Hello,

We sell radio-control boat and car parts online under our own brand, and we need a waterproof mini steering servo. We expect to sell 30,000 a year. It goes out in a padded bag. The returns we fear are water inside, stripped gears, a sloppy horn and a lead pulled loose.

At 6 V it must stall at no less than 2.2 kg cm (21.6 N on a 10 mm horn), hold a third of that steadily, and turn 60 degrees in 0.15 s or less without load. It needs at least 60 degrees each way from neutral, with no more than 1.5 degrees of free play at the horn. The receiver supplies 4.8 to 6 V, and we can spare 4 W. A jammed rudder must not burn the servo out. It should meet IP67, as boats capsize and cars run through puddles.

It has to fit mounts that our customers already own. The opening is 38 x 15.5 mm, and the servo needs 4 mm fixing holes on a 43 x 7.6 mm pattern. There is room for 22 mm below the mounting face and 15 mm above it, output included. Horns have the common 25-tooth, 5.9 mm spline and an M2.5 screw. The lead ends in a three-way JR-type plug at 2.54 mm pitch, and the signal is 1 to 2 ms pulses at 50 Hz. Please stay under 30 g with the lead.

We want to pay no more than 9 euros each, tested and labelled.

We understand that you have presses for sheet metal, lathes and mills, die casting, plastic and rubber moulding, gear cutting, sintering, printing and circuit assembly, and regular suppliers for motors, bearings, fasteners, wire and seals.

Regards,
Purchasing

# The design

## What the horn asks of the motor

2.2 kg cm is 0.216 N m. On a 10 mm horn it is also a side pull of 21.6 N on the spline, so the output needs real bearings. A turning seal takes some torque too; I allow 8 mN m.

The 4 W limit allows 0.67 A at 6 V. A brushed N10 motor draws 0.65 A at stall, 3.9 W, and gives 2.0 mN m and 16,000 rpm. A coreless or brushless motor would run more smoothly, but it costs more and the targets don't need it.

With 64% efficiency over four stages, the torque needs a ratio of at least 0.224 / (0.002 x 0.64) = 175. The speed, 67 rpm at the output, allows 16,000 / 67 = 239. I choose 57/9 x 33/9 x 32/10 x 30/12 = 186. That gives 0.23 N m at the spline, and 60 degrees in 0.12 s.

## Four stages in a 36 mm case

The opening sets a case of 36 x 15 mm, which leaves a room of 33.8 x 12.8 mm inside 1.1 mm walls. The four centre distances are 6.6, 6.3, 6.3 and 8.4 mm. Laid in one line, with half the motor and half the output wheel at the ends, they need 38.8 mm. So the train folds back on itself. The first and third gears turn independently on one centre pin, and the second gear stands beside them, almost above the motor.

The motor stands upright. Lying down, it would need a right-angle first stage. Floor, board, 12 mm can and deck take 16 of the 22 mm allowed below the mounting face. The gears, upper bearing, seal and spline fill the next 16 mm.

The second pin is only 0.3 mm off the motor's axis, so it cannot reach down to the deck. A moulded hood bridges the motor pinion and carries this pin, and the second wheel is shaped like a hat to fit over it. The first gear is slid in sideways under the hood before its pin goes in.

## Teeth that match their load

At stall the tooth forces are about 2, 8, 25 and 44 N from the motor outwards, so the materials change along the train.

- **Stage 1:** module 0.2, brass on acetal. With module 0.3 the 57-tooth wheel would be 17 mm across in a 12.8 mm room. Our finest hob is 0.3, so the pinion comes from drawn pinion wire and the wheel is moulded.
- **Stage 2:** module 0.3, bronze on brass.
- **Stage 3:** module 0.3, steel on steel. Force over face and module is highest here, 25 / (1.8 x 0.3) = 46 MPa before the tooth form factor.
- **Stage 4:** module 0.4, steel on brass, 2.8 mm wide.

The small pinions have profile shift against undercut. The compound gears run greased on hardened 1.18 mm pins in reamed 1.2 mm bores. An all-plastic train would be cheaper, but stripped gears are one of the returns that the customer fears.

## An output that stays straight and dry

The output wheel and both its journals are one brass piece in two ball bearings, 10.75 mm apart. The horn's pull loads the upper one with 21.6 x 17.15 / 10.75 = 34 N, and the last mesh adds to that. Plain holes in the moulding would be cheaper, but their clearance and wear would show at the horn.

No hob of ours cuts the 25-tooth spline, so it is a stub of drawn spline bar, knurled and pressed into a blind bore in the wheel. The upper bearing has a 6 mm bore and passes over the 5.9 mm spline, so the gear cover can be lowered on with its bearing in place.

A steel pin in the wheel lands on two lugs on the deck, 95 degrees each way. At rated stall it presses with 0.216 / 0.0044 = 49 N. Each lug has a shallow cradle of the pin's own radius, 0.79 mm wide, and the pin overlaps it by 1.8 mm in height, which gives about 35 MPa.

## Knowing the angle

A potentiometer sits directly under the output, so gear play does not shift its reading. A magnetic sensor would not wear, but it costs more and wants its own small board up there. The potentiometer's plastic blade is 0.04 mm thicker than the broached socket, which leaves no play. The neutral is stored during assembly, so the potentiometer needs no trimming.

## Keeping water out

The turning seal is a 6 x 1 mm O-ring on the upper journal, squeezed by 17%. A thin stainless washer, clamped by the bearing, forms the floor of its gland. Each seam has a silicone gasket behind a skirt, which is also the hard stop. Each screw has an O-ring under its head. The lead passes a rubber grommet, with sealant in the valleys between its cores.

## Case and processes

The case is three mouldings in PA6-GF30. Thirty thousand a year pays for the moulds, and all three come out without slides. Aluminium would take knocks better, but the skin and plates alone are about 4.4 cm3, so it would add some 6 g to an estimated 25 g and break the 30 g limit.

Except for the motor pinion, the metal gears are turned and hobbed from bar. Gasket and grommet are compression moulded, and the seal washer is stamped. Motor, potentiometer, bearings, pins, screws, O-rings and plug are bought.

## Board and wiring

One board lies under the motor, whose tags solder straight into it. It carries the controller, an H-bridge and a 3.3 V regulator. Three short wires loop up to the potentiometer. When an error stands for 2 s without movement, the controller must cut the duty to a quarter, at most about 1 W.

## Assembly and service

The lead and potentiometer are soldered to the board first. Potentiometer, motor and board go into the middle case from below. From above follow the lower bearing, first gear, pins, second gear, output and third gear, each greased, and then the cover with its bearing and seal. The output is held at neutral while the controller stores the reading. The bottom cover and four long screws close everything. The gears can be reached again through those screws, but motor and potentiometer are glued, so a dead servo is replaced.

## Check against the brief

- **Stall torque:** to be tested. At 6 V it works out at 0.23 against 0.216 N m, a small margin that rests on the 64% efficiency; at 4.8 V it falls to about 0.18. If the test falls short, the ratio must rise toward the 239 that the speed allows.
- **Steady third of stall:** to be tested for heat. After the jam rule's cut to a quarter, the motor drives only 0.05 of the 0.072 N m, so gear friction must hold the rest, or the firmware must leave 34% duty.
- **Stripped gears:** not shown. Root stresses at stall and under shock must be worked out with the form factor, above all for the brass output wheel.
- **Speed:** to be tested. The motor's speed gives 0.12 s, before drag and the time to start and stop.
- **Travel:** met. 60 degrees each way are asked and the stops allow 95, of which the controller is to use 90.
- **Free play:** to be tested. The cut backlash gives 0.64 degrees; with pins and bearings I estimate 1 to 1.3. A last gear centre 0.1 mm long adds 0.7, which breaks the limit of 1.5, so the mould must be corrected for this too.
- **Power:** to be tested. The motor takes 3.9 W at stall and the board a little more, so the spread between motors could use up the margin. Their purchase specification must cap the stall current at 0.66 A.
- **Jam:** to be tested; it depends on the firmware, as there is no fuse.
- **IP67:** to be tested. The seam gasket's 0.26 mm of squeeze only just covers the mouldings' tolerance, and the screw glands need measuring on first shots.
- **Mount:** met. The case is 36 x 15 mm for an opening of 38 x 15.5, with 4 mm holes at 43 x 7.6 mm. It is 19.1 mm deep below the tabs, of 22 allowed, and the spline ends 12.9 mm above their underside, of 15. The lead's sleeve makes it 40 mm long low down, so that end tilts in first.
- **Horn and plug:** met, with 25 teeth at 5.9 mm, an M2.5 thread, and three JR ways at 2.54 mm.
- **Signal:** to be tested; it depends on the firmware.
- **Mass:** to be weighed with the lead; the estimate is 25 g.
- **Lead pull and postage:** to be tested.
- **Price:** not costed. The brushed motor, potentiometer and slide-free mouldings serve it.

There are two more weak spots. Two seats at the edges of their 0.1 mm zones can bring a gear centre 0.1 mm short, which takes up 0.07 mm of backlash. The 0.04 cut in and the small play at the pins and bearings don't cover that, so the gears would bind unless the mould's core pins are corrected after first shots. There is also no slip clutch, so a car needs a servo saver on the spline; whether the customer can prescribe one is still to be asked.

design.py (build123d, millimetres) builds the pieces and their assembly, and ends with product, the parts list, where each made piece names the folder of its shop programs. Its other words: bodies: what moves as one, the first standing still; joins: how the copies of a body hold; joints: a tree, each at 0 in the pose drawn; stops: copies that meet at the end of a range; couples: gears, screws, belts and cables; cables: drawn only; order: each copy with the way it comes from, and how far; show: about six seconds of the product at work; yearly: how many are made in a year; spec: the ratings, loads, sizes and flows of such a product; drives: what moves each axis; tools: tool points with their payload; tolerances: datums, sizes and fits that matter, by piece. Part 1 of 2:

FILE: design.py
"""Waterproof mini steering servo, 2.2 kg cm: a brushed motor turns a 25T spline through four spur stages."""
from math import acos, cos, pi, radians, sin, tan
from typing import NamedTuple

from build123d import *


# ---------------------------------------------------------------- case, outside
LENGTH, WIDTH, CORNER_R, COVER_R = 36, 15, 1.3, 0.9
LOW_SEAM, TOP_SEAM = 2, 16
DRAFT, COVER_DRAFT = 0.6, 1
EDGE_R, SOFT_R = 0.3, 0.15
TAB_SPAN, TAB_WIDTH, TAB_Z, TAB_T = 49, 14.8, 19.1, 1.9
MOUNT_X, MOUNT_Y, MOUNT_D, MOUNT_SLOT = 43, 7.6, 4, 2.6  # the panel's opening is 38 x 15.5, so that the lead's sleeve tilts in from above
SHOULDER_X, SHOULDER_Z, END_Z = 9.6, 27.6, 24.5
CROWN_W, CROWN_Z = 13, 28
CROWN_TOP = (-14, 14.4)  # the crown's two ends along x, at its top
CROWN_FOOT = (-16, 17.4)  # and at END_Z
FIELD_END, FIELD_Z = 11.7, 28.4  # raised field, round about the boss and square beyond the label
BOSS_D, BOSS_Z = 12.3, 28.9
LABEL_X, RECESS_L, RECESS_W, RECESS_DEPTH = 7.3, 7.8, 12, 0.3
LABEL_L, LABEL_W, LABEL_T, LABEL_R = 7, 11.2, 0.2, 0.5
NOTCH, NOTCH_R, NOTCH_H = 2.9, 2.1, 1  # for the screw heads, at the lower corners

# ---------------------------------------------------------------- case, inside
WALL, FLOOR_T, RIB_T, LEAD_IN = 1.1, 1.2, 0.9, 0.3
ROOM_L, ROOM_W, ROOM_R = LENGTH - 2 * WALL, WIDTH - 2 * WALL, 1.2
LIP_T, LIP_H, LIP_PLAY = 0.8, 1.3, 0.05
LIP_L, LIP_W, LIP_R = ROOM_L - 2 * LIP_PLAY, ROOM_W - 2 * LIP_PLAY, ROOM_R - LIP_PLAY
GASKET_W, GASKET_H, GLAND_W, GLAND_H = 0.5, 1, 0.72, 0.74  # the seam gasket is squeezed by 26 % and fills 84 % of its gland
DECK_TOP, DECK_T = TOP_SEAM, 1
DECK_Z = DECK_TOP - DECK_T
SCREW_X, SCREW_Y = 30.2, 9.2
SCREW_D, SCREW_L, SCREW_PITCH, HEAD_D, HEAD_H = 1.6, 22, 0.5, 3, 0.9
HEAD_FLANGE_D, HEAD_FLANGE_T = 4, 0.3  # bears on 5.5 mm2 outside the O-ring: 18 MPa at 100 N
SCREW_HOLE, PILOT_D, PILOT_TOP, POST_R = 1.8, 1.4, 23.8, 1.75
HEAD_RING_D, HEAD_GLAND_D, HEAD_GLAND_H = 0.6, 3, 0.47  # squeezed by 22 %

# ---------------------------------------------------------------- gear train
PRESSURE_ANGLE = 20


class Gear(NamedTuple):
    module: float
    teeth: int
    shift: float
    backlash: float

    @property
    def tip_r(self):
        return self.module * (self.teeth / 2 + 1 + self.shift)

    @property
    def root_r(self):
        return self.module * (self.teeth / 2 - 1.25 + self.shift)


def stage(module, pinion, wheel, shift, backlash):
    """A pinion, its wheel and their centre distance; the wheel's teeth give the backlash."""
    return Gear(module, pinion, shift, 0), Gear(module, wheel, -shift, backlash), module * (pinion + wheel) / 2


PINION_0, WHEEL_1, CENTRES_1 = stage(0.2, 9, 57, 0.45, 0.04)
PINION_1, WHEEL_2, CENTRES_2 = stage(0.3, 9, 33, 0.45, 0.04)  # 0.3 is the finest hob
PINION_2, WHEEL_3, _ = stage(0.3, 10, 32, 0.45, 0.04)
PINION_3, WHEEL_4, CENTRES_4 = stage(0.4, 12, 30, 0.5, 0.04)
OUTPUT_X = -6.4
CENTRE_X = OUTPUT_X + CENTRES_4
SECOND_X = CENTRE_X + CENTRES_2
MOTOR_X = CENTRE_X + CENTRES_1
END_PLAY, GEAR_GAP, BREAK = 0.05, 0.2, 0.1
# Each gear is drawn down on its thrust face and can lift by END_FLOAT; gears that pass each other stand LEVEL_GAP apart, which is more.
END_FLOAT, LEVEL_GAP = 0.2, 0.35
THRUST_D, THRUST_H, TOP_THRUST_H = 1.8, 0.2, 0.1  # collars that keep the ends of the teeth from rubbing
WHEEL_1_T, WHEEL_2_T, WHEEL_3_T, WHEEL_4_T = 1, 1.2, 1.8, 2.8
WHEEL_1_Z = DECK_TOP + THRUST_H
WHEEL_2_Z = WHEEL_1_Z + WHEEL_1_T + LEVEL_GAP
WHEEL_4_Z = WHEEL_2_Z + WHEEL_2_T + LEVEL_GAP
WHEEL_3_Z = WHEEL_4_Z + WHEEL_4_T + LEVEL_GAP
GEARS_TOP = WHEEL_3_Z + WHEEL_3_T + TOP_THRUST_H
PIN_BOSS_Z = GEARS_TOP + END_FLOAT
PINION_0_Z, PINION_0_H = 15.9, 1.5
WHEEL_1_WAY, WHEEL_1_ROOM = 1.4, WHEEL_1.tip_r + 0.15  # gear 1 is slid so far under the hood, in a room of this radius
GATE_X, WELL_D, WELL_FLOOR_D, WELL_DEPTH = 3.2, 2.2, 1.4, 0.4  # the first wheel's gate lies in a well, so that its vestige clears the deck
HOOD_D, HOOD_Z, HOOD_FOOT_D, HOOD_FOOT_Z, POCKET_D, POCKET_TOP = 4.8, 20, 6.2, 17.25, 2.8, 17.6
HAT_D, HAT_BORE, HAT_Z = 6.2, 5.1, WHEEL_3_Z - LEVEL_GAP
SPIGOT_2, SPIGOT_3 = 2.4, 4
PRESS, KNURL = 0.02, 0.08  # interference: of a turned seat before it is knurled, and over a bought pin's knurl
PIN_BORE, PIN_D, PIN_BOSS_D = 1.2, 1.18, 2.8  # the bores are reamed H7
SEAT_POSITION = 0.1  # the zone in which the axis of each moulded seat of the train lies
CENTRE_PIN_Z, CENTRE_PIN_L, SECOND_PIN_Z, SECOND_PIN_L = 14.2, 12, 18.3, 8
TRAVEL = 95  # each way from neutral
STOP_R, STOP_D, STOP_L, STOP_Z = 4.4, 1.2, 5, 16.4
LUG_T, LUG_Z, CRADLE = 2, 18.2, 0.15  # the stop pin lands in a cradle of its own radius: 35 MPa at stall

# ---------------------------------------------------------------- output
SPLINE_TEETH, SPLINE_D, SPLINE_ROOT, SPLINE_LAND = 25, 5.9, 5.3, 0.1  # 25T servo horn spline
SPLINE_TOP, SPLINE_BREAK = 32, 0.15
HORN_THREAD, HORN_PITCH, HORN_SINK = 2.5, 0.45, 3.1  # M2.5 horn screw
HORN_THREAD_L, HORN_DRILL_L = 5.5, 7.5
SHAFT_HOLE = 6.15
TOP_BEARING, TOP_BEARING_Z = (6, 10, 2.5), PIN_BOSS_Z  # MR106, which passes over the spline
TOP_SEAT, TOP_SEAT_BAND = TOP_BEARING[1] - 0.06, 0.05  # a press seat at both ends of its band
LOW_BEARING = (4, 7, 2)  # MR74
LOW_BEARING_Z = WHEEL_1_Z - LEVEL_GAP - LOW_BEARING[2]  # it can lift with the output, and the first wheel passes over it
SEAT_WALL, SEAT_FLOOR, SEAT_WEB = 1.1, 0.8, 7
NECK_D, HUB_D = 4.6, 6.5  # the shoulders over the lower inner ring and under the upper one
SHANK_D, SHANK_L, SHANK_PLAY, GRIP_D, GRIP_L, GRIP_DRILL_L = 4.2, 4.5, 0.01, 3.8, 4, 8.7  # the spline's shank and its knurled end
WASHER_D, WASHER_BORE, WASHER_T, DISH_D, DISH_H = 9.85, 6.2, 0.15, 7.6, 0.15
WASHER_Z = TOP_BEARING_Z + TOP_BEARING[2]
SHAFT_RING_D, SHAFT_GLAND_D, SHAFT_GLAND_H = 1, 7.65, 1.15  # the ring is squeezed by 17 %, for the moulding's tolerance, and fills 83 % of its gland
SHAFT_GLAND_TOP = WASHER_Z + WASHER_T + DISH_H + SHAFT_GLAND_H
SOCKET_W, SOCKET_L, SOCKET_DEPTH, SOCKET_DRILL_L, SOCKET_MOUTH = 1.6, 2.05, 2.2, 4.4, 2.2
DRILL_POINT = 0.182  # of a 140 degree drill, as a share of its diameter
BLADE_GRIP = 0.04  # the potentiometer's plastic blade is so much thicker than its socket

# ---------------------------------------------------------------- motor, potentiometer and board
MOTOR_D, MOTOR_FLATS, MOTOR_L, MOTOR_BOSS_D, MOTOR_BOSS_H, MOTOR_SHAFT = 12, 10, 12, 4, 0.8, 0.8  # N10 can
MOTOR_SEAT, MOTOR_SEAT_BAND, BUSH_PLAY = MOTOR_BOSS_D - PRESS, 0.04, 0.01  # the deck grips the motor's boss, which sets the first mesh
ARMATURE_D, ARMATURE_L, ARMATURE_SLOT, AIR_GAP = 7.6, 7.5, 1, 0.25
TAG_PITCH, TAG_W, TAG_T, TAG_L = 7.6, 1.2, 0.3, 1.4
POT_L, POT_W, POT_H, POT_COLLAR_D, POT_COLLAR_H, POT_SHAFT = 10, 9, 4, 5.4, 0.5, 2
POT_TOP, POT_SEAT = LOW_BEARING_Z - SEAT_FLOOR, POT_COLLAR_D + 0.02  # the collar centres the potentiometer under the lower bearing
POT_LUG_X, POT_LUG_PITCH, POT_LUG_L = 3.2, 2.54, 1
HOOK_W, HOOK_T, HOOK_BARB, HOOK_NOSE, HOOK_WINDOW = 3, 0.8, 0.4, 1.2, 0.9
CATCH_Z = POT_TOP - POT_H - 0.15  # the hooks latch with play
FIT = 0.1  # the glue line beside the motor and the potentiometer
RIB_PITCH, CROSS_WALL_Z = 6, (8, 4)
INSULATOR_T, INSULATOR_R = 0.2, 2.8
BOARD_L, BOARD_W, BOARD_T, BOARD_CORNER, BOARD_PLAY = 27.8, 10.8, 0.8, 2.3, 0.15
BOARD_TOP = DECK_Z - MOTOR_L - INSULATOR_T
BOARD_Z = BOARD_TOP - BOARD_T
LEAD_PAD_X, LEAD_PAD_PITCH, LEAD_HOLE = -12.3, 1.7, 0.7
SENSOR_HOLE, SENSOR_WIRE, SENSOR_BEND, SENSOR_LOOP_X = 0.7, 0.6, 1.9, -8.8
TAG_HOLE, BOARD_BOSS_HOLE = 1.5, 4.4

# ---------------------------------------------------------------- lead and plug
CORE_D, LEAD_Z = 1.3, 3.95
SLEEVE_L, SLEEVE_W, SLEEVE_H, SLEEVE_R = 4, 6.8, 3.9, 0.9
NECK_W, NECK_TOP, FLANGE_T, GROMMET_SQUEEZE = 5.5, 5.55, 0.9, 0.2  # neck and flange pass between the screw posts
FLANGE_Z, FLANGE_TOP = LOW_SEAM + GLAND_H, 6.4
CORE_GRIP, WEB_SLOT = 0.15, 0.25  # the slot pinches the ribbon's webs of 0.4
PLUG_L, PLUG_W, PLUG_T, PLUG_PITCH, PLUG_KEY = 13.2, 7.8, 2.6, 2.54, 0.4  # JR servo plug, for 0.64 mm square pins
COLLAR_L, COLLAR_H = 4.7, 0.6
WAY_W, WAY_T, MOUTH, NOSE_T = 1.9, 1.7, 1, 0.8
WINDOW_FROM, WINDOW_TO, TONGUE_FROM, TONGUE_W = 2.8, 8, 5, 1.2
CONTACT_L, CONTACT_BOX_L, CONTACT_W, CONTACT_T = 11, 4.1, 1.5, 0.2
PLUG_AT, PLUG_TURN = (-33.6, -26.5, PLUG_W / 2), 86

UP = (Align.CENTER, Align.CENTER, Align.MIN)


def level(z):
    return Plane.XY.offset(z)


def turned(profile):
    """The half section of a round piece, from (radius, z) points."""
    with BuildSketch(Plane.XZ) as half:
        Polygon(*profile, align=None)
    return half.sketch


def tooth_gaps(gear):
    """The involute gaps of a spur gear with a tooth on +X."""
    angle = radians(PRESSURE_ANGLE)
    base_r = gear.module * gear.teeth / 2 * cos(angle)
    half_tooth = (pi / 2 + 2 * gear.shift * tan(angle) - gear.backlash / gear.module) / gear.teeth + tan(angle) - angle

    def flank(r, side, out=1):
        roll = acos(min(base_r / r, 1))
        turn = side * (pi / gear.teeth - half_tooth + tan(roll) - roll)
        return out * r * cos(turn), out * r * sin(turn)

    start_r, end_r = max(base_r, gear.root_r), gear.tip_r + 0.02 * gear.module
    with BuildSketch() as gap:
        with BuildLine():
            for side in (1, -1):
                if start_r > gear.root_r:
                    Line(flank(gear.root_r, side), flank(start_r, side))
                ThreePointArc(*(flank(r, side) for r in (start_r, (start_r + end_r) / 2, end_r)))
            ThreePointArc(flank(gear.root_r, 1), (gear.root_r, 0), flank(gear.root_r, -1))
            Polyline(flank(end_r, 1), flank(end_r, 1, 1.15), flank(end_r, -1, 1.15), flank(end_r, -1))
        make_face()
    with BuildSketch() as gaps:
        with PolarLocations(0, gear.teeth, start_angle=180 / gear.teeth):
            add(gap.sketch)
    return gaps.sketch


def screw_places():
    return GridLocations(SCREW_X, SCREW_Y, 2, 2)


def corner_posts(z):
    """The four screw posts at height z, each run into its corner of the room."""
    with BuildSketch(level(z)) as posts:
        with GridLocations(SCREW_X + 2 * POST_R, SCREW_Y + 2 * POST_R, 2, 2):
            RectangleRounded(4 * POST_R, 4 * POST_R, POST_R)
    return posts.sketch


def gland(z):
    """The rebate behind a skirt, in which a seam gasket lies."""
    with BuildSketch(level(z)) as rebate:
        RectangleRounded(LIP_L + 2 * GLAND_W, LIP_W + 2 * GLAND_W, LIP_R + GLAND_W)
    return rebate.sketch


def lip(z):
    """The locating lip of a seam, with the screw posts in its corners."""
    with BuildSketch(level(z)) as ring:
        RectangleRounded(LIP_L, LIP_W, LIP_R)
        with BuildSketch(mode=Mode.SUBTRACT):
            Rectangle(LIP_L - 2 * LIP_T, LIP_W - 2 * LIP_T)
            add(corner_posts(0), mode=Mode.SUBTRACT)
    return ring.sketch


def shoulder_cut(inset=0):
    """All that lies above the cover's shoulders, seen from the side."""
    slope = (SHOULDER_Z - END_Z) / (LENGTH / 2 - SHOULDER_X)
    low, high = SHOULDER_Z - inset - slope * (LENGTH / 2 + 1 - SHOULDER_X), SHOULDER_Z - inset
    with BuildSketch(Plane.XZ) as above:
        Polygon((-LENGTH / 2 - 1, low), (-SHOULDER_X, high), (SHOULDER_X, high), (LENGTH / 2 + 1, low), (LENGTH / 2 + 1, SPLINE_TOP), (-LENGTH / 2 - 1, SPLINE_TOP), align=None)
    return above.sketch


def shoulder_edges(part):
    """The rim of the shoulders, without the two creases across them."""
    return [e for e in part.edges() if e.bounding_box().min.Z > TAB_Z + TAB_T and abs(abs(e.center().X) - SHOULDER_X) > BREAK]


def crown(inset=0):
    """The cover's raised top, seen from the side."""
    with BuildSketch(Plane.XZ) as side:
        Polygon((CROWN_FOOT[0] + 2 * inset, END_Z - inset / 2), (CROWN_FOOT[1] - 2 * inset, END_Z - inset / 2), (CROWN_TOP[1] - inset / 2, CROWN_Z - inset), (CROWN_TOP[0] + inset, CROWN_Z - inset), align=None)
    return side.sketch


def make_gear_cover():
    post_z, boss_r = TOP_SEAM + LIP_H, TOP_BEARING[1] / 2 + SEAT_WALL
    with BuildPart() as room:
        with BuildSketch(level(TOP_SEAM)):
            RectangleRounded(ROOM_L, ROOM_W, ROOM_R)
        extrude(amount=CROWN_Z - TOP_SEAM, taper=DRAFT)
        extrude(shoulder_cut(WALL), WIDTH, both=True, mode=Mode.SUBTRACT)
        fillet(shoulder_edges(room), EDGE_R)
        extrude(crown(WALL), CROWN_W / 2 - WALL, both=True)
        extrude(corner_posts(post_z), CROWN_Z - post_z, taper=-COVER_DRAFT, mode=Mode.SUBTRACT)
        # bosses for the output bearing, run into both walls, and for the two gear pins
        with BuildSketch(level(PIN_BOSS_Z)):
            with Locations((OUTPUT_X, 0)):
                Circle(boss_r)
                Rectangle(SEAT_WEB, WIDTH)
            with Locations((CENTRE_X, 0), (SECOND_X, 0)):
                Circle(PIN_BOSS_D / 2)
            with Locations((OUTPUT_X, 0)):
                Rectangle(SECOND_X - OUTPUT_X, RIB_T, align=(Align.MIN, Align.CENTER))
        extrude(amount=CROWN_Z - PIN_BOSS_Z, mode=Mode.SUBTRACT)
    with BuildPart() as top:  # crown, raised field with the label's recess, and output boss
        extrude(crown(), CROWN_W / 2, both=True)
        fillet(top.edges().filter_by(Axis.Y).group_by(Axis.Z)[-1], 2 * EDGE_R)
        with BuildSketch(level(CROWN_Z)):
            with Locations((OUTPUT_X, 0)):
                Rectangle(FIELD_END - OUTPUT_X, CROWN_W, align=(Align.MIN, Align.CENTER))
                Circle(CROWN_W / 2)
        extrude(amount=FIELD_Z - CROWN_Z)
        fillet(top.edges().group_by(Axis.Z)[-1], SOFT_R)
        with Locations((OUTPUT_X, 0, FIELD_Z)):
            Cylinder(BOSS_D / 2, BOSS_Z - FIELD_Z, align=UP)
        fillet(top.edges().sort_by(Axis.Z)[-1], SOFT_R)
        with Locations((LABEL_X, 0, FIELD_Z - RECESS_DEPTH)):
            Box(RECESS_L, RECESS_W, RECESS_DEPTH, align=UP, mode=Mode.SUBTRACT)
    with BuildSketch(level(TAB_Z)) as waist:
        RectangleRounded(LENGTH, WIDTH, COVER_R)
    with BuildPart() as tabs:  # mounting tabs with four open holes, blended into the end walls
        with Locations((0, 0, TAB_Z)):
            Box(TAB_SPAN, WIDTH + 2 * WALL, TAB_T, align=UP)
        extrude(waist.sketch, TAB_T + 2 * EDGE_R, taper=COVER_DRAFT)
        fillet(tabs.faces().filter_by(Plane.XY).sort_by(Axis.Z)[1].inner_wires()[0].edges(), EDGE_R)
        with BuildSketch(level(TAB_Z)) as plan:
            Rectangle(TAB_SPAN, TAB_WIDTH)
            with GridLocations(MOUNT_X, MOUNT_Y, 2, 2):
                Circle(MOUNT_D / 2, mode=Mode.SUBTRACT)
            with GridLocations(TAB_SPAN, MOUNT_Y, 2, 2):
                Rectangle(TAB_SPAN - MOUNT_X, MOUNT_SLOT, mode=Mode.SUBTRACT)
            fillet(plan.vertices(), EDGE_R)
        extrude(amount=TAB_T + EDGE_R, mode=Mode.INTERSECT)
    with BuildPart() as cover:
        extrude(waist.sketch, CROWN_Z - TAB_Z, taper=COVER_DRAFT)
        extrude(shoulder_cut(), WIDTH, both=True, mode=Mode.SUBTRACT)
        fillet(shoulder_edges(cover), EDGE_R)
        extrude(waist.sketch, TOP_SEAM - TAB_Z, taper=DRAFT)
        add([top.part, tabs.part])
        add(room.part, mode=Mode.SUBTRACT)
        extrude(gland(TOP_SEAM), GLAND_H, mode=Mode.SUBTRACT)
        # press seat for the bearing and its washer, O-ring gland with its lead-in, and shaft hole
        seat_r, seat_top, gland_r = TOP_SEAT / 2, WASHER_Z + WASHER_T, SHAFT_GLAND_D / 2
        bore = turned([(0, TOP_BEARING_Z), (seat_r + BREAK, TOP_BEARING_Z), (seat_r, TOP_BEARING_Z + LEAD_IN), (seat_r, seat_top), (gland_r + GEAR_GAP, seat_top),
                       (gland_r, seat_top + LEAD_IN), (gland_r, SHAFT_GLAND_TOP), (SHAFT_HOLE / 2, SHAFT_GLAND_TOP), (SHAFT_HOLE / 2, BOSS_Z), (0, BOSS_Z)])
        revolve(bore.moved(Location((OUTPUT_X, 0))), Axis((OUTPUT_X, 0, 0), (0, 0, 1)), mode=Mode.SUBTRACT)
        # blind holes for the gear pins and the screws
        for x, pin_top in ((CENTRE_X, CENTRE_PIN_Z + CENTRE_PIN_L), (SECOND_X, SECOND_PIN_Z + SECOND_PIN_L)):
            with Locations(Location((x, 0, PIN_BOSS_Z), (180, 0, 0))):
                CounterSinkHole(PIN_D / 2, PIN_D / 2 + LEAD_IN / 2, pin_top + END_FLOAT - PIN_BOSS_Z, 60)
        with Locations(Location((0, 0, post_z), (180, 0, 0))), screw_places():
            CounterSinkHole(PILOT_D / 2, SCREW_HOLE / 2, PILOT_TOP - post_z, 60)
    return cover.part


def hook(side):
    """A snap hook for the potentiometer, seen from the side; its faces lean by the draft."""
    lean = tan(radians(DRAFT))
    inner, rise = POT_L / 2 + FIT, (DECK_Z - CATCH_Z) * lean
    points = [(inner + rise, DECK_Z), (inner, CATCH_Z), (inner - HOOK_BARB, CATCH_Z), (inner - HOOK_BARB, CATCH_Z - LEAD_IN),
              (inner + BREAK, CATCH_Z - HOOK_NOSE), (inner + HOOK_T - HOOK_NOSE * lean, CATCH_Z - HOOK_NOSE), (inner + HOOK_T + rise, DECK_Z)]
    with BuildSketch(Plane.XZ) as outline:
        Polygon(*[(OUTPUT_X + side * r, z) for r, z in points][::side], align=None)
    return outline.sketch


def hook_windows():
    """What the mould's two blades sweep, from the deck down to the hooks' barbs."""
    with BuildPart() as blades:
        with BuildSketch(level(CATCH_Z)):
            with Locations((OUTPUT_X, 0)), GridLocations(POT_L + 2 * FIT - HOOK_WINDOW, 0, 2, 1):
                Rectangle(HOOK_WINDOW, HOOK_W + LEAD_IN)
        extrude(amount=DECK_TOP - CATCH_Z, taper=-DRAFT)
    return blades.part


def pinion_pocket():
    """The room under the hood for the motor's boss and pinion, open toward gear 1."""
    with BuildPart() as pocket:
        with BuildSketch(level(DECK_Z)):
            with Locations((MOTOR_X, 0)):
                Circle(MOTOR_SEAT / 2)
            with Locations((CENTRE_X, 0)):
                Circle(WHEEL_1_ROOM, mode=Mode.INTERSECT)
            with Locations((MOTOR_X, 0)):
                Circle(POCKET_D / 2)
        extrude(amount=POCKET_TOP - DECK_Z)
        with Locations((MOTOR_X, 0, DECK_Z)):
            Cylinder(MOTOR_SEAT / 2, MOTOR_BOSS_H + BREAK, align=UP)
            Cone(MOTOR_SEAT / 2 + BREAK, MOTOR_SEAT / 2, GEAR_GAP, align=UP)
    return pocket.part


def wheel_1_way():
    """What the first wheel sweeps on its way under the hood."""
    with BuildSketch() as way:
        with Locations((CENTRE_X - WHEEL_1_WAY / 2, 0)):
            SlotCenterToCenter(WHEEL_1_WAY, 2 * WHEEL_1_ROOM)
    return way.sketch


def stop_lugs():
    """Two lugs on the deck, run into the lip, that end the stop pin's travel."""
    with BuildSketch(level(DECK_TOP)) as lugs:
        with Locations(Location((OUTPUT_X, 0), 180 - TRAVEL)):
            with Locations((0, CRADLE - STOP_D / 2)):
                Rectangle(WIDTH / 2, LUG_T, align=(Align.MIN, Align.MAX))
            with Locations((STOP_R, 0)):
                Circle(STOP_D / 2, mode=Mode.SUBTRACT)
        mirror(about=Plane.XZ)
        with Locations((OUTPUT_X, 0)):
            Circle(LOW_BEARING[1] / 2 + GEAR_GAP, mode=Mode.SUBTRACT)
        add(wheel_1_way(), mode=Mode.SUBTRACT)
        Rectangle(LIP_L, LIP_W - 2 * LEAD_IN, mode=Mode.INTERSECT)
    return lugs.sketch


def grommet_notch():  # in the end wall, open below
    with BuildSketch(Plane.YZ.offset(-LENGTH / 2)) as notch:
        with Locations((0, NECK_TOP - GROMMET_SQUEEZE)):
            RectangleRounded(NECK_W - 2 * GROMMET_SQUEEZE, NECK_TOP, SLEEVE_R - GROMMET_SQUEEZE, align=(Align.CENTER, Align.MAX))
    return notch.sketch


def make_middle_case():
    rim_z, wall_x = LOW_SEAM + LIP_H, MOTOR_FLATS / 2 + FIT
    with BuildPart() as room:
        with BuildSketch(level(LOW_SEAM)):
            RectangleRounded(ROOM_L, ROOM_W, ROOM_R)
        shell = extrude(amount=DECK_Z - LOW_SEAM, taper=DRAFT)
        fillet(room.edges().group_by(Axis.Z)[-1], EDGE_R)
        extrude(corner_posts(rim_z), DECK_Z - rim_z, taper=-DRAFT, mode=Mode.SUBTRACT)
        # cross walls on the motor's flats; both end above the bottom cover's posts
        for side, foot in zip((-1, 1), CROSS_WALL_Z):
            with BuildSketch(level(DECK_Z)):
                with Locations((MOTOR_X + side * (wall_x + WALL / 2), 0)):
                    Rectangle(WALL, WIDTH)
            extrude(amount=foot - DECK_Z, taper=DRAFT, mode=Mode.SUBTRACT)
        # four ribs guide the potentiometer and seat the board
        with BuildSketch(level(DECK_Z)):
            with Locations((OUTPUT_X, 0)), GridLocations(RIB_PITCH, POT_W + 2 * FIT + 2 * WALL, 2, 2):
                Rectangle(WALL, 2 * WALL)
        extrude(amount=BOARD_TOP - DECK_Z, taper=DRAFT, mode=Mode.SUBTRACT)
        with BuildPart():  # the ribs' feet clear the bottom cover's lip
            with Locations((0, 0, LOW_SEAM)):
                Box(LENGTH, WIDTH, LIP_H, align=UP)
                Box(LENGTH, LIP_W - 2 * LIP_T - 2 * FIT, LIP_H, align=UP, mode=Mode.SUBTRACT)
            add(shell, mode=Mode.INTERSECT)
        # bosses under the lower bearing and the centre pin
        with Locations((OUTPUT_X, 0, POT_TOP)):
            Cylinder(LOW_BEARING[1] / 2 + SEAT_WALL, DECK_Z - POT_TOP, align=UP, mode=Mode.SUBTRACT)
        with Locations((CENTRE_X, 0, CENTRE_PIN_Z - SEAT_FLOOR)):
            Cylinder(PIN_BOSS_D / 2, DECK_Z - CENTRE_PIN_Z + SEAT_FLOOR, align=UP, mode=Mode.SUBTRACT)
    with BuildPart() as hooks:
        for side in (1, -1):
            extrude(hook(side), HOOK_W / 2, both=True)
        with BuildSketch(level(DECK_Z)):
            Rectangle(LENGTH, HOOK_W)
        extrude(amount=CATCH_Z - HOOK_NOSE - DECK_Z, taper=DRAFT, mode=Mode.INTERSECT)
    with BuildPart() as hood:  # bridges the motor pinion and carries the second pin
        with Locations((MOTOR_X, 0, DECK_TOP)):
            Cylinder(HOOD_FOOT_D / 2, HOOD_FOOT_Z - DECK_TOP, align=UP)
        with Locations((SECOND_X, 0, HOOD_FOOT_Z)):
            Cylinder(HOOD_D / 2, HOOD_Z - HOOD_FOOT_Z, align=UP)
        with BuildSketch(level(DECK_TOP)):
            with Locations((CENTRE_X, 0)):
                Circle(WHEEL_1_ROOM)
            with Locations((MOTOR_X, 0)):
                Circle(MOTOR_SEAT / 2, mode=Mode.SUBTRACT)
        extrude(amount=HOOD_Z - DECK_TOP, mode=Mode.SUBTRACT)
    with BuildPart() as case:
        with BuildSketch(level(LOW_SEAM)):
            RectangleRounded(LENGTH, WIDTH, CORNER_R)
        extrude(amount=TOP_SEAM - LOW_SEAM, taper=DRAFT)
        extrude(lip(TOP_SEAM), LIP_H)
        chamfer(case.faces().sort_by(Axis.Z)[-1].outer_wire().edges(), LEAD_IN, BREAK)
        with BuildSketch(level(DECK_TOP)):  # room in the lip for the first wheel and its way in
            add(wheel_1_way())
        extrude(amount=LIP_H, mode=Mode.SUBTRACT)
        with Locations((CENTRE_X - WHEEL_1_WAY / 2, 0, TOP_SEAM + GLAND_H)):  # where that leaves it thin, the lip ends level with the gland
            Box(WHEEL_1.tip_r + WHEEL_1_WAY, WIDTH, LIP_H, align=UP, mode=Mode.SUBTRACT)
        extrude(stop_lugs(), LUG_Z - DECK_TOP)
        add(room.part, mode=Mode.SUBTRACT)
        extrude(gland(LOW_SEAM), GLAND_H, mode=Mode.SUBTRACT)
        add(hooks.part)
        add(hook_windows(), mode=Mode.SUBTRACT)
        add(hood.part)
        add(pinion_pocket(), mode=Mode.SUBTRACT)
        # lower bearing seat, pin seats and screw holes
        with Locations((OUTPUT_X, 0, DECK_TOP)):
            CounterSinkHole(LOW_BEARING[1] / 2, LOW_BEARING[1] / 2 + BREAK, DECK_TOP - LOW_BEARING_Z, 40)
            Hole(POT_SEAT / 2, DECK_TOP - POT_TOP)
        for x, mouth, foot in ((CENTRE_X, DECK_TOP, CENTRE_PIN_Z), (SECOND_X, HOOD_Z, SECOND_PIN_Z)):
            with Locations((x, 0, mouth)):
                CounterSinkHole(PIN_D / 2, PIN_D / 2 + BREAK, mouth - foot, 40)
        with BuildSketch(level((LOW_SEAM + TOP_SEAM) / 2)):
            with screw_places():
                Circle(SCREW_HOLE / 2)
        extrude(amount=(TOP_SEAM - LOW_SEAM) / 2 + LIP_H, both=True, taper=-DRAFT, mode=Mode.SUBTRACT)
        extrude(grommet_notch(), WALL + LEAD_IN, mode=Mode.SUBTRACT)
    return case.part


def make_bottom_cover():  # alike at both ends, so that it fits either way round
    pad_z = BOARD_Z - BOARD_PLAY
    with BuildPart() as cover:
        with BuildSketch():
            RectangleRounded(LENGTH, WIDTH, CORNER_R)
        extrude(amount=LOW_SEAM)
        fillet(cover.edges().group_by(Axis.Z)[0], SOFT_R)
        # hollow inside, with pads over the screw notches that back the board's corners
        with BuildSketch(level(FLOOR_T)):
            Rectangle(LIP_L - 2 * LIP_T, LIP_W - 2 * LIP_T)
            with screw_places():
                Circle(NOTCH_R + RIB_T, mode=Mode.SUBTRACT)
        extrude(amount=LOW_SEAM - FLOOR_T, mode=Mode.SUBTRACT)
        fillet(cover.edges().filter_by_position(Axis.Z, FLOOR_T, FLOOR_T).filter_by(lambda e: e.bounding_box().size.Z < BREAK), EDGE_R)
        with Locations((0, 0, pad_z)):
            Box(LIP_L - 2 * LIP_T, LIP_W - 2 * LIP_T, LOW_SEAM - pad_z, align=UP, mode=Mode.SUBTRACT)
        extrude(lip(pad_z), LOW_SEAM + LIP_H - pad_z)
        chamfer(cover.faces().sort_by(Axis.Z)[-1].outer_wire().edges(), LEAD_IN, BREAK)
        # the lip ends level with the gland under the grommet's flange and under the motor
        with BuildSketch(level(FLANGE_Z)):
            with GridLocations(LENGTH, 0, 2, 1):
                Rectangle(2 * (WALL + FLANGE_T), SCREW_Y - 2 * POST_R)
            with GridLocations(2 * MOTOR_X, 0, 2, 1):
                Rectangle(MOTOR_D / 2, WIDTH)
        extrude(amount=LIP_H, mode=Mode.SUBTRACT)
        # corner notches for the screw heads
        with BuildSketch():
            with screw_places():
                Circle(NOTCH_R)
            with GridLocations(LENGTH, WIDTH, 2, 2):
                Rectangle(2 * NOTCH, 2 * NOTCH)
        extrude(amount=NOTCH_H, mode=Mode.SUBTRACT)
        with Locations(Location((0, 0, NOTCH_H), (180, 0, 0))), screw_places():
            CounterBoreHole(SCREW_HOLE / 2, HEAD_GLAND_D / 2, HEAD_GLAND_H, LOW_SEAM + LIP_H)
    return cover.part


def ring_profile(bore_r, outer_r, height, outer_break=BREAK):
    """Half section of a plain blank with a chamfered bore and broken rim."""
    return [(bore_r + BREAK, 0), (outer_r - outer_break, 0), (outer_r, outer_break), (outer_r, height - outer_break), (outer_r - outer_break, height), (bore_r + BREAK, height), (bore_r, height - BREAK), (bore_r, BREAK)]


def collar(low, high):
    return [(THRUST_D / 2, low), (THRUST_D / 2, high)]


def rim(gear, low, high):
    return [(gear.tip_r - BREAK, low), (gear.tip_r, low + BREAK), (gear.tip_r, high - BREAK), (gear.tip_r - BREAK, high)]


def spigot(d, low, high):
    """A knurled press seat, with its lead-in at the top."""
    r = (d + PRESS) / 2
    return [(r, low), (r, high - LEAD_IN), (r - BREAK, high)]


PINION_1_H, PINION_2_H, PINION_3_H = WHEEL_4_Z - DECK_TOP, GEARS_TOP - HOOD_Z, GEARS_TOP - WHEEL_4_Z
HAT_H, HAT_DEPTH = HAT_Z - WHEEL_2_Z, HOOD_Z + GEAR_GAP - WHEEL_2_Z
# where each pinion's teeth begin and end, and its outside from end to end; pinion 2 is drawn spigot up
TEETH_1, TEETH_2, TEETH_3 = (THRUST_H, PINION_1_H - THRUST_H), (TOP_THRUST_H, GEARS_TOP - HAT_Z), (0, WHEEL_3_Z - WHEEL_4_Z)
PINION_1_STEPS = [*collar(0, THRUST_H), *rim(PINION_1, *TEETH_1), *collar(TEETH_1[1], PINION_1_H)]
PINION_2_STEPS = [*collar(0, TOP_THRUST_H), *rim(PINION_2, *TEETH_2), *spigot(SPIGOT_2, TEETH_2[1], PINION_2_H)]
PINION_3_STEPS = [*rim(PINION_3, *TEETH_3), *spigot(SPIGOT_3, TEETH_3[1], PINION_3_H - TOP_THRUST_H), *collar(PINION_3_H - TOP_THRUST_H, PINION_3_H)]


def make_pinion(gear, steps, teeth):
    r, height = PIN_BORE / 2, steps[-1][1]
    with BuildPart() as pinion:
        revolve(turned([(r, BREAK), (r + BREAK, 0), *steps, (r + BREAK, height), (r, height - BREAK)]))
        with BuildSketch(level(teeth[0])):
            add(tooth_gaps(gear))
        extrude(amount=teeth[1] - teeth[0], mode=Mode.SUBTRACT)
    return pinion.part


def make_motor_pinion():
    with BuildPart() as pinion:
        revolve(turned(ring_profile(MOTOR_SHAFT / 2, PINION_0.tip_r, PINION_0_H)))
        extrude(tooth_gaps(PINION_0), PINION_0_H, mode=Mode.SUBTRACT)
    return pinion.part


def make_pinion_1():
    return make_pinion(PINION_1, PINION_1_STEPS, TEETH_1)


def gate_well():
    """The hollow in the first wheel's underside in which it is gated."""
    with BuildPart() as well:
        with Locations((GATE_X, 0)):
            Cone(WELL_D / 2, WELL_FLOOR_D / 2, WELL_DEPTH, align=UP)
    return well.part


def make_wheel_1():  # moulded over the lower end of its pinion, whose teeth key it
    with BuildPart() as wheel:
        Cylinder(WHEEL_1.tip_r, WHEEL_1_T, align=UP)
        extrude(tooth_gaps(WHEEL_1), WHEEL_1_T, mode=Mode.SUBTRACT)
        with Locations((0, 0, -THRUST_H)):
            add(make_pinion_1(), mode=Mode.SUBTRACT)
        Hole(PIN_BORE / 2 + BREAK)
        add(gate_well(), mode=Mode.SUBTRACT)
    return wheel.part


def make_wheel_2():  # hat-shaped, over the deck's hood
    r = SPIGOT_2 / 2
    with BuildPart() as wheel:
        revolve(turned([(HAT_BORE / 2, 0), (WHEEL_2.tip_r, 0), (WHEEL_2.tip_r, WHEEL_2_T), (HAT_D / 2, WHEEL_2_T), (HAT_D / 2, HAT_H - BREAK), (HAT_D / 2 - BREAK, HAT_H),
                        (r + BREAK, HAT_H), (r, HAT_H - BREAK), (r, HAT_DEPTH), (HAT_BORE / 2, HAT_DEPTH)]))
        extrude(tooth_gaps(WHEEL_2), WHEEL_2_T, mode=Mode.SUBTRACT)
    return wheel.part


def make_pinion_2():
    return make_pinion(PINION_2, PINION_2_STEPS, TEETH_2)


def make_wheel_3():
    with BuildPart() as wheel:
        revolve(turned(ring_profile(SPIGOT_3 / 2, WHEEL_3.tip_r, WHEEL_3_T)))
        extrude(tooth_gaps(WHEEL_3), WHEEL_3_T, mode=Mode.SUBTRACT)
    return wheel.part


def make_pinion_3():
    return make_pinion(PINION_3, PINION_3_STEPS, TEETH_3)


OUTPUT_L, TEETH_4 = BOSS_Z - LOW_BEARING_Z, (WHEEL_4_Z - LOW_BEARING_Z, WHEEL_4_Z + WHEEL_4_T - LOW_BEARING_Z)
# outside of the output wheel: lower journal and neck under the teeth, hub and upper journal above them
FOOT_STEPS = [(LOW_BEARING[0] / 2 - BREAK, 0), (LOW_BEARING[0] / 2, LEAD_IN), (LOW_BEARING[0] / 2, LOW_BEARING[2]), (NECK_D / 2, LOW_BEARING[2]), (NECK_D / 2, TEETH_4[0])]
HUB_STEPS = [(HUB_D / 2, TEETH_4[1]), (HUB_D / 2, GEARS_TOP - LOW_BEARING_Z), (TOP_BEARING[0] / 2, GEARS_TOP - LOW_BEARING_Z), (TOP_BEARING[0] / 2, OUTPUT_L - LEAD_IN), (TOP_BEARING[0] / 2 - SPLINE_BREAK, OUTPUT_L)]


def make_output_wheel():  # one piece has both journals, the stop pin's hole and the sensor's socket, so these stay clocked to each other
    # The bore for the spline's shank is blind, so that water has no way through. The socket's hole has a lead-in, and room for 1.6 times the broach's chips.
    grip_z, shank_z = OUTPUT_L - GRIP_DRILL_L, OUTPUT_L - SHANK_L - LEAD_IN
    shank_bore = [(SHANK_D / 2 + GEAR_GAP, OUTPUT_L), (SHANK_D / 2, OUTPUT_L - GEAR_GAP), (SHANK_D / 2, shank_z), (GRIP_D / 2, shank_z), (GRIP_D / 2, grip_z), (0, grip_z - DRILL_POINT * GRIP_D)]
    chip_hole = [(0, SOCKET_DRILL_L + DRILL_POINT * SOCKET_W), (SOCKET_W / 2, SOCKET_DRILL_L), (SOCKET_W / 2, (SOCKET_MOUTH - SOCKET_W) / 2), (SOCKET_MOUTH / 2, 0)]
    with BuildPart() as wheel:
        revolve(turned([*chip_hole, *FOOT_STEPS, *rim(WHEEL_4, *TEETH_4), *HUB_STEPS, *shank_bore]))
        with BuildSketch(level(TEETH_4[0])):
            add(tooth_gaps(WHEEL_4))
        extrude(amount=WHEEL_4_T, mode=Mode.SUBTRACT)
        with Locations((-STOP_R, 0)):
            Hole(STOP_D / 2)
        Box(SOCKET_L, SOCKET_W, SOCKET_DEPTH, align=UP, mode=Mode.SUBTRACT)  # socket for the potentiometer's blade
    return wheel.part


SPLINE_Z = GRIP_L + SHANK_L
SHAFT_L = SPLINE_Z + SPLINE_TOP - BOSS_Z
# outside of the output shaft from its lower end: the knurled end, which grips below the wheel's journal, the shank and the spline
SHAFT_STEPS = [((GRIP_D + PRESS) / 2 - BREAK, 0), ((GRIP_D + PRESS) / 2, LEAD_IN), ((GRIP_D + PRESS) / 2, GRIP_L),
               ((SHANK_D - SHANK_PLAY) / 2, GRIP_L + LEAD_IN), ((SHANK_D - SHANK_PLAY) / 2, SPLINE_Z),
               (SPLINE_D / 2 - SPLINE_BREAK, SPLINE_Z), (SPLINE_D / 2 + SPLINE_BREAK, SPLINE_Z + 2 * SPLINE_BREAK), (SPLINE_D / 2 + SPLINE_BREAK, SHAFT_L - 2 * SPLINE_BREAK), (SPLINE_D / 2 - SPLINE_BREAK, SHAFT_L)]


def spline_outline():
    """The corners of the spline's section: straight flanks, with a land at each tip and root."""
    pitch = 2 * pi / SPLINE_TEETH
    tip, root = SPLINE_LAND / SPLINE_D, SPLINE_LAND / SPLINE_ROOT
    tooth = ((SPLINE_D, -tip), (SPLINE_D, tip), (SPLINE_ROOT, pitch / 2 - root), (SPLINE_ROOT, pitch / 2 + root))
    return [(d / 2 * cos(k * pitch + turn), d / 2 * sin(k * pitch + turn)) for k in range(SPLINE_TEETH) for d, turn in tooth]


def make_output_shaft():  # no hob cuts so fine a spline, so it is a piece of drawn bar, pressed into the wheel
    with BuildPart() as shaft:
        revolve(turned([(0, 0), *SHAFT_STEPS, (0, SHAFT_L)]))
        with BuildSketch():
            Polygon(*spline_outline(), align=None)
        extrude(amount=SHAFT_L, mode=Mode.INTERSECT)
        with Locations((0, 0, SHAFT_L)):
            CounterSinkHole(HORN_THREAD / 2, HORN_SINK / 2, HORN_THREAD_L, 90)
            Hole((HORN_THREAD - HORN_PITCH) / 2, HORN_DRILL_L)
    return shaft.part


def make_seal_washer():  # the floor of the O-ring's gland: the bearing's outer ring clamps its rim, and its dish clears the inner ring
    underside = [(WASHER_BORE / 2, DISH_H), (DISH_D / 2, DISH_H), (DISH_D / 2 + DISH_H, 0), (WASHER_D / 2, 0)]
    with BuildPart() as washer:
        revolve(turned([*underside, *((r, z + WASHER_T) for r, z in reversed(underside))]))
    return washer.part


def lead_bore(x=0):
    """Three lobes that grip the ribbon's cores; silicone sealant fills the valleys between them"""
    with BuildSketch(Plane.YZ.offset(x)) as lobes:
        with GridLocations(CORE_D, 0, 3, 1):
            Circle((CORE_D - CORE_GRIP) / 2)
        Rectangle(2 * CORE_D, WEB_SLOT)
    return lobes.sketch


def make_grommet():
    """x = 0 is the case's end wall, z = 0 the lead's middle."""
    low = LOW_SEAM - LEAD_Z
    with BuildPart() as grommet:
        with BuildSketch(Plane.YZ):
            RectangleRounded(SLEEVE_W, SLEEVE_H, SLEEVE_R)
        extrude(amount=-SLEEVE_L)
        fillet(grommet.edges().group_by(Axis.X)[0], 2 * EDGE_R)
        # neck, and inner flange that rises behind the wall
        with BuildSketch(Plane.YZ) as neck:
            with Locations((0, low)):
                Rectangle(NECK_W, NECK_TOP - LOW_SEAM, align=(Align.CENTER, Align.MIN))
            fillet(neck.vertices().group_by(Axis.Y)[-1], SLEEVE_R)
        extrude(amount=WALL + LIP_PLAY)
        with BuildSketch(Plane.YZ.offset(WALL + LIP_PLAY)):
            with Locations((0, FLANGE_Z - LEAD_Z)):
                RectangleRounded(NECK_W, FLANGE_TOP - FLANGE_Z, EDGE_R, align=(Align.CENTER, Align.MIN))
        extrude(amount=FLANGE_T)
        # the seam gasket's gland runs on under the neck
        with Locations((WALL + LIP_PLAY - GLAND_W, 0, low)):
            Box(GLAND_W, NECK_W, GLAND_H, align=(Align.MIN, Align.CENTER, Align.MIN), mode=Mode.SUBTRACT)
        extrude(lead_bore(), SLEEVE_L, both=True, mode=Mode.SUBTRACT)
    return grommet.part


def make_seam_gasket():  # higher than wide, so that its squeeze outlasts the mouldings' tolerance
    with BuildSketch() as outline:
        RectangleRounded(LIP_L + GLAND_W, LIP_W + GLAND_W, LIP_R + GLAND_W / 2)
    with BuildPart() as gasket:
        with BuildSketch(Plane.YZ):
            with Locations(((LIP_W + GLAND_W) / 2, 0)):
                SlotOverall(GASKET_H, GASKET_W, rotation=90)
        sweep(path=outline.wire())
    return gasket.part


def make_label():
    with BuildPart() as label:
        with BuildSketch():
            RectangleRounded(LABEL_L, LABEL_W, LABEL_R)
        extrude(amount=LABEL_T)
    return label.part


LEAD_PADS = [(LEAD_PAD_X, k * LEAD_PAD_PITCH) for k in (-1, 0, 1)]  # signal, plus, ground
SENSOR_PADS = [(2.4, -1), (1.2, 0), (2.4, 1)]  # ground, wiper, 3.3 V
MOTOR_PADS = [(MOTOR_X, k * TAG_PITCH / 2) for k in (-1, 1)]


def make_board():
    with BuildPart() as board:
        with BuildSketch() as outline:
            Rectangle(BOARD_L, BOARD_W)
            chamfer(outline.vertices(), BOARD_CORNER)  # clears the screw posts
            for places, d in ((LEAD_PADS, LEAD_HOLE), (SENSOR_PADS, SENSOR_HOLE), (MOTOR_PADS, TAG_HOLE), ([(MOTOR_X, 0)], BOARD_BOSS_HOLE)):
                with Locations(*places):
                    Circle(d / 2, mode=Mode.SUBTRACT)
        extrude(amount=BOARD_T)
    return board.part


INSULATOR_L = MOTOR_FLATS + 2 * FIT


def make_motor_insulator():  # between the motor's can and the board
    with BuildPart() as insulator:
        with BuildSketch():
            RectangleRounded(INSULATOR_L, BOARD_W, INSULATOR_R)
            Circle(BOARD_BOSS_HOLE / 2, mode=Mode.SUBTRACT)
            with GridLocations(0, TAG_PITCH, 1, 2):
                Circle(TAG_HOLE / 2, mode=Mode.SUBTRACT)
        extrude(amount=INSULATOR_T)
    return insulator.part

# ---------------------------------------------------------------- bought parts
def make_motor():  # z = 0 is the front face
    with BuildPart() as can:
        with BuildSketch():
            Circle(MOTOR_D / 2)
            Rectangle(MOTOR_FLATS, MOTOR_D, mode=Mode.INTERSECT)
        extrude(amount=-MOTOR_L)
        chamfer(can.edges().group_by(Axis.Z)[-1], LEAD_IN)
        with Locations((0, 0, -MOTOR_L / 2)):
            Cylinder(MOTOR_BOSS_D / 2, MOTOR_L + 2 * MOTOR_BOSS_H)
        chamfer(can.edges().sort_by(Axis.Z)[-1], BREAK)
        with Locations((0, 0, -MOTOR_L - TAG_L)), GridLocations(0, TAG_PITCH, 1, 2):
            Box(TAG_W, TAG_T, TAG_L, align=UP)
        with Locations((0, 0, MOTOR_BOSS_H)):
            Hole(MOTOR_SHAFT / 2 + BUSH_PLAY, MOTOR_L + MOTOR_BOSS_H)
        with Locations((0, 0, -MOTOR_L / 2)):
            Cylinder(ARMATURE_D / 2 + AIR_GAP, ARMATURE_L + 2 * AIR_GAP, mode=Mode.SUBTRACT)
    return can.part


def make_motor_rotor():
    with BuildPart() as rotor:
        with Locations((0, 0, -MOTOR_L / 2)):
            Cylinder(ARMATURE_D / 2, ARMATURE_L)
            with PolarLocations(ARMATURE_D / 2, 3):
                Box(ARMATURE_D / 2, ARMATURE_SLOT, ARMATURE_L, mode=Mode.SUBTRACT)
        with Locations((0, 0, END_PLAY - MOTOR_L)):
            Cylinder(MOTOR_SHAFT / 2, MOTOR_L - END_PLAY + PINION_0_Z - DECK_Z, align=UP)
        with Locations((0, 0, PINION_0_Z - DECK_Z)):  # knurled end
            Cylinder((MOTOR_SHAFT + KNURL) / 2, PINION_0_H, align=UP)
        chamfer(rotor.edges().sort_by(Axis.Z)[-1], BREAK)
    return rotor.part


def make_potentiometer():  # z = 0 is the mounting face
    with BuildPart() as body:
        with BuildSketch():
            RectangleRounded(POT_L, POT_W, SLEEVE_R)
        extrude(amount=-POT_H)
        chamfer(body.edges().group_by(Axis.Z)[-1], LEAD_IN)
        Cylinder(POT_COLLAR_D / 2, POT_COLLAR_H, align=UP)
        chamfer(body.edges().sort_by(Axis.Z)[-1], GEAR_GAP)
        with Locations((POT_LUG_X, 0, -POT_H - POT_LUG_L)), GridLocations(0, POT_LUG_PITCH, 1, 3):
            Box(TAG_T, POT_LUG_L, POT_LUG_L, align=UP)
        with Locations((0, 0, POT_COLLAR_H)):
            Hole(POT_SHAFT / 2 + 0.02, POT_H)
    return body.part


def make_potentiometer_shaft():
    foot, top = POT_COLLAR_H - POT_H + END_PLAY, SEAT_FLOOR + SOCKET_DEPTH - GEAR_GAP
    with BuildPart() as shaft:
        with Locations((0, 0, foot)):
            Cylinder(POT_SHAFT / 2, top - foot, align=UP)
        chamfer(shaft.edges().sort_by(Axis.Z)[-1], LEAD_IN + BREAK)
        with Locations((0, 0, SEAT_FLOOR - GEAR_GAP)), GridLocations(0, SOCKET_W + BLADE_GRIP + POT_SHAFT, 1, 2):
            Box(POT_SHAFT, POT_SHAFT, top, align=UP, mode=Mode.SUBTRACT)
    return shaft.part


def make_inner_ring(bearing):
    bore, outside, width = bearing
    with BuildPart() as ring:
        revolve(turned(ring_profile(bore / 2, bore / 2 + (outside - bore) / 6, width, BREAK / 2)))
    return ring.part


def make_outer_ring(bearing):
    bore, outside, width = bearing
    race = (outside - bore) / 6
    with BuildPart() as ring:
        revolve(turned(ring_profile(outside / 2 - race, outside / 2, width)))
        with Locations((0, 0, width / 2)):
            Cylinder(outside / 2 - race, width - 2 * LEAD_IN)
            Hole(bore / 2 + race + 0.03)
    return ring.part


def make_pin(d, length, knurl_l=0):
    with BuildPart() as pin:
        Cylinder(d / 2, length, align=UP)
        chamfer(pin.edges().filter_by(GeomType.CIRCLE), BREAK)
        if knurl_l:
            with Locations((0, 0, length - knurl_l)):
                Cylinder((d + KNURL) / 2, knurl_l - LEAD_IN, align=UP)
    return pin.part


def make_case_screw():
    with BuildPart() as screw:
        Cylinder(HEAD_D / 2, HEAD_H, align=UP)
        fillet(screw.edges().sort_by(Axis.Z)[-1], HEAD_H / 2)
        Cylinder(HEAD_FLANGE_D / 2, HEAD_FLANGE_T, align=UP)
        with Locations((0, 0, -SCREW_L)):
            Cylinder(SCREW_D / 2, SCREW_L, align=UP)
        chamfer(screw.edges().sort_by(Axis.Z)[0], LEAD_IN)
        with BuildSketch(level(HEAD_H)):  # cross recess
            Rectangle(SCREW_D, SCREW_PITCH)
            Rectangle(SCREW_PITCH, SCREW_D)
        extrude(amount=-HEAD_H + GEAR_GAP, mode=Mode.SUBTRACT)
    return screw.part


def make_o_ring(bore, cord):
    with BuildPart() as ring:
        Torus((bore + cord) / 2, cord / 2)
    return ring.part


def make_plug_housing():
    """x = 0 is the mating face; the ways lie side by side along z, the latch windows look to -y."""
    ways = [(0, k * PLUG_PITCH) for k in (-1, 0, 1)]
    with BuildPart() as housing:
        with BuildSketch(Plane.YZ) as section:
            Rectangle(PLUG_T, PLUG_W)
            chamfer(section.vertices().group_by(Axis.X)[-1], PLUG_KEY)  # the key
        extrude(amount=PLUG_L - COLLAR_L)
        with BuildSketch(Plane.YZ.offset(PLUG_L - COLLAR_L)):
            with Locations((0, COLLAR_H / 2)):
                Rectangle(PLUG_T, PLUG_W + COLLAR_H)
        extrude(amount=COLLAR_L)
        with BuildSketch(Plane.YZ.offset(NOSE_T)):
            with Locations(*ways):
                Rectangle(WAY_T, WAY_W)
        extrude(amount=PLUG_L, mode=Mode.SUBTRACT)
        with BuildSketch(Plane.YZ):
            with Locations(*ways):
                Rectangle(MOUTH + LEAD_IN, MOUTH + LEAD_IN)
        extrude(amount=NOSE_T, taper=15, mode=Mode.SUBTRACT)
        # a window over each contact, with the tongue that latches it
        with BuildSketch(Plane.XZ):
            with Locations(*ways):
                with Locations((WINDOW_FROM, 0)):
                    Rectangle(WINDOW_TO - WINDOW_FROM, WAY_W, align=(Align.MIN, Align.CENTER))
                with Locations((TONGUE_FROM, 0)):
                    Rectangle(WINDOW_TO - TONGUE_FROM, TONGUE_W, align=(Align.MIN, Align.CENTER), mode=Mode.SUBTRACT)
        extrude(amount=PLUG_T, mode=Mode.SUBTRACT)
        with BuildSketch(Plane.XY):  # barbs under the tongues
            Polygon((TONGUE_FROM, -WAY_T / 2), (TONGUE_FROM + MOUTH, -WAY_T / 2), (TONGUE_FROM, -WAY_T / 2 + PLUG_KEY), align=None)
        barb = extrude(amount=TONGUE_W / 2, both=True, mode=Mode.PRIVATE)
        with Locations(*[(0, 0, z) for _, z in ways]):
            add(barb)
    return housing.part


def make_plug_contact():
    """A box socket, an open neck behind it for the latch, and the crimp."""
    with BuildPart() as contact:
        with BuildSketch(Plane.YZ):
            RectangleRounded(WAY_T - END_PLAY, CONTACT_W, CONTACT_T)
            Rectangle(WAY_T - END_PLAY - 2 * CONTACT_T, CONTACT_W - 2 * CONTACT_T, mode=Mode.SUBTRACT)
        extrude(amount=CONTACT_L)
        with Locations((CONTACT_BOX_L, 0, 0)):
            Box(WINDOW_TO - TONGUE_FROM, WAY_T, WAY_W, align=(Align.MIN, Align.MAX, Align.CENTER), mode=Mode.SUBTRACT)
        with Locations((WINDOW_FROM - NOSE_T, -WAY_T / 2, 0)):  # seam of the folded box
            Box(2 * CONTACT_BOX_L, 2 * CONTACT_T + END_PLAY, CONTACT_T, mode=Mode.SUBTRACT)
    return contact.part


def half_tooth(gear):
    return 180 / gear.teeth


def at(x, z, turn=0):
    return Location((x, 0, z), (0, 0, turn))


SCREWS = [(sx * SCREW_X / 2, sy * SCREW_Y / 2) for sx in (-1, 1) for sy in (-1, 1)]
PLUG = Location(PLUG_AT, (0, 0, PLUG_TURN))
PLUG_WAY = [cos(radians(PLUG_TURN)), sin(radians(PLUG_TURN)), 0]
# The lead's middle core on its way round the case: x, y, z, and how far the ribbon has twisted
LEAD_WAY = [(-26.3, -0.4, 5, 20), (-29.3, -3.3, 5.7, 70), (-28.7, -8.8, 3.8, 115), (-24.5, -11.8, 2.4, 125), (-18.6, -14.6, 1.9, 130), (-10.4, -16.7, 2, 100), (0.4, -15.3, 2, 80), (11.2, -12.6, 2, 75),
            (18.2, -7.8, 2, 85), (21.2, -0.8, 1.9, 125), (19.8, 7.2, 1.8, 170), (15.7, 15.9, 2.2, 200), (9.4, 21.9, 3, 240), (-1.8, 24.5, 3.5, 270), (-15, 22, 2.6, 270),
            (-25.5, 14.5, 2.1, 270), (-30.7, 4.4, 2.1, 270), (-32.1, -6, 2.9, 270)]


def lead_core(k):
    """The way of one core from its pad on the board to its contact in the plug; k is -1 for the signal, 0 for plus and 1 for ground."""
    outward = [-1, 0, 0]
    way = [["case", [LEAD_PAD_X, k * LEAD_PAD_PITCH, BOARD_TOP + CORE_D / 2], outward]]
    way += [["case", [-LENGTH / 2 + x, k * CORE_D, LEAD_Z], outward] for x in (WALL + FLANGE_T, -SLEEVE_L)]
    mouth = Vector(PLUG_AT) + Vector(PLUG_WAY) * PLUG_L
    spots = [Vector(-LENGTH / 2 - SLEEVE_L, 0, LEAD_Z), *(Vector(p[:3]) for p in LEAD_WAY), mouth]
    for before, here, after, (*_, twist) in zip(spots, spots[1:], spots[2:], LEAD_WAY):
        ahead = ((here - before).normalized() + (after - here).normalized()).normalized()
        left = Vector(0, 0, 1).cross(ahead).normalized()
        across = left * cos(radians(twist)) + ahead.cross(left) * sin(radians(twist))
        way.append(["case", list(here - across * k * CORE_D), list(ahead)])
    inward = list(-Vector(PLUG_WAY))
    return way + [["case", list(Vector(PLUG_AT) + Vector(PLUG_WAY) * depth + Vector(0, 0, k * PLUG_PITCH)), inward] for depth in (PLUG_L, NOSE_T + CONTACT_L)]


def sensor_wire(k, pad):
    """The way of one wire from its lug to its pad: a loop under the potentiometer, 24 long, so that the board can lie beside the case."""
    y, high, low = k * POT_LUG_PITCH, POT_TOP - POT_H - POT_LUG_L / 2, BOARD_TOP + SENSOR_BEND
    way = [([OUTPUT_X + POT_LUG_X, y, high], [-1, 0, 0]), ([SENSOR_LOOP_X, y, high], [-1, 0, 0]), ([SENSOR_LOOP_X - (high - low) / 2, y, (high + low) / 2], [0, 0, -1]),
           ([SENSOR_LOOP_X, y, low], [1, 0, 0]), ([pad[0] - SENSOR_BEND, pad[1], low], [1, 0, 0]), ([*pad, BOARD_TOP], [0, 0, -1])]
    return [["case", spot, heading] for spot, heading in way]
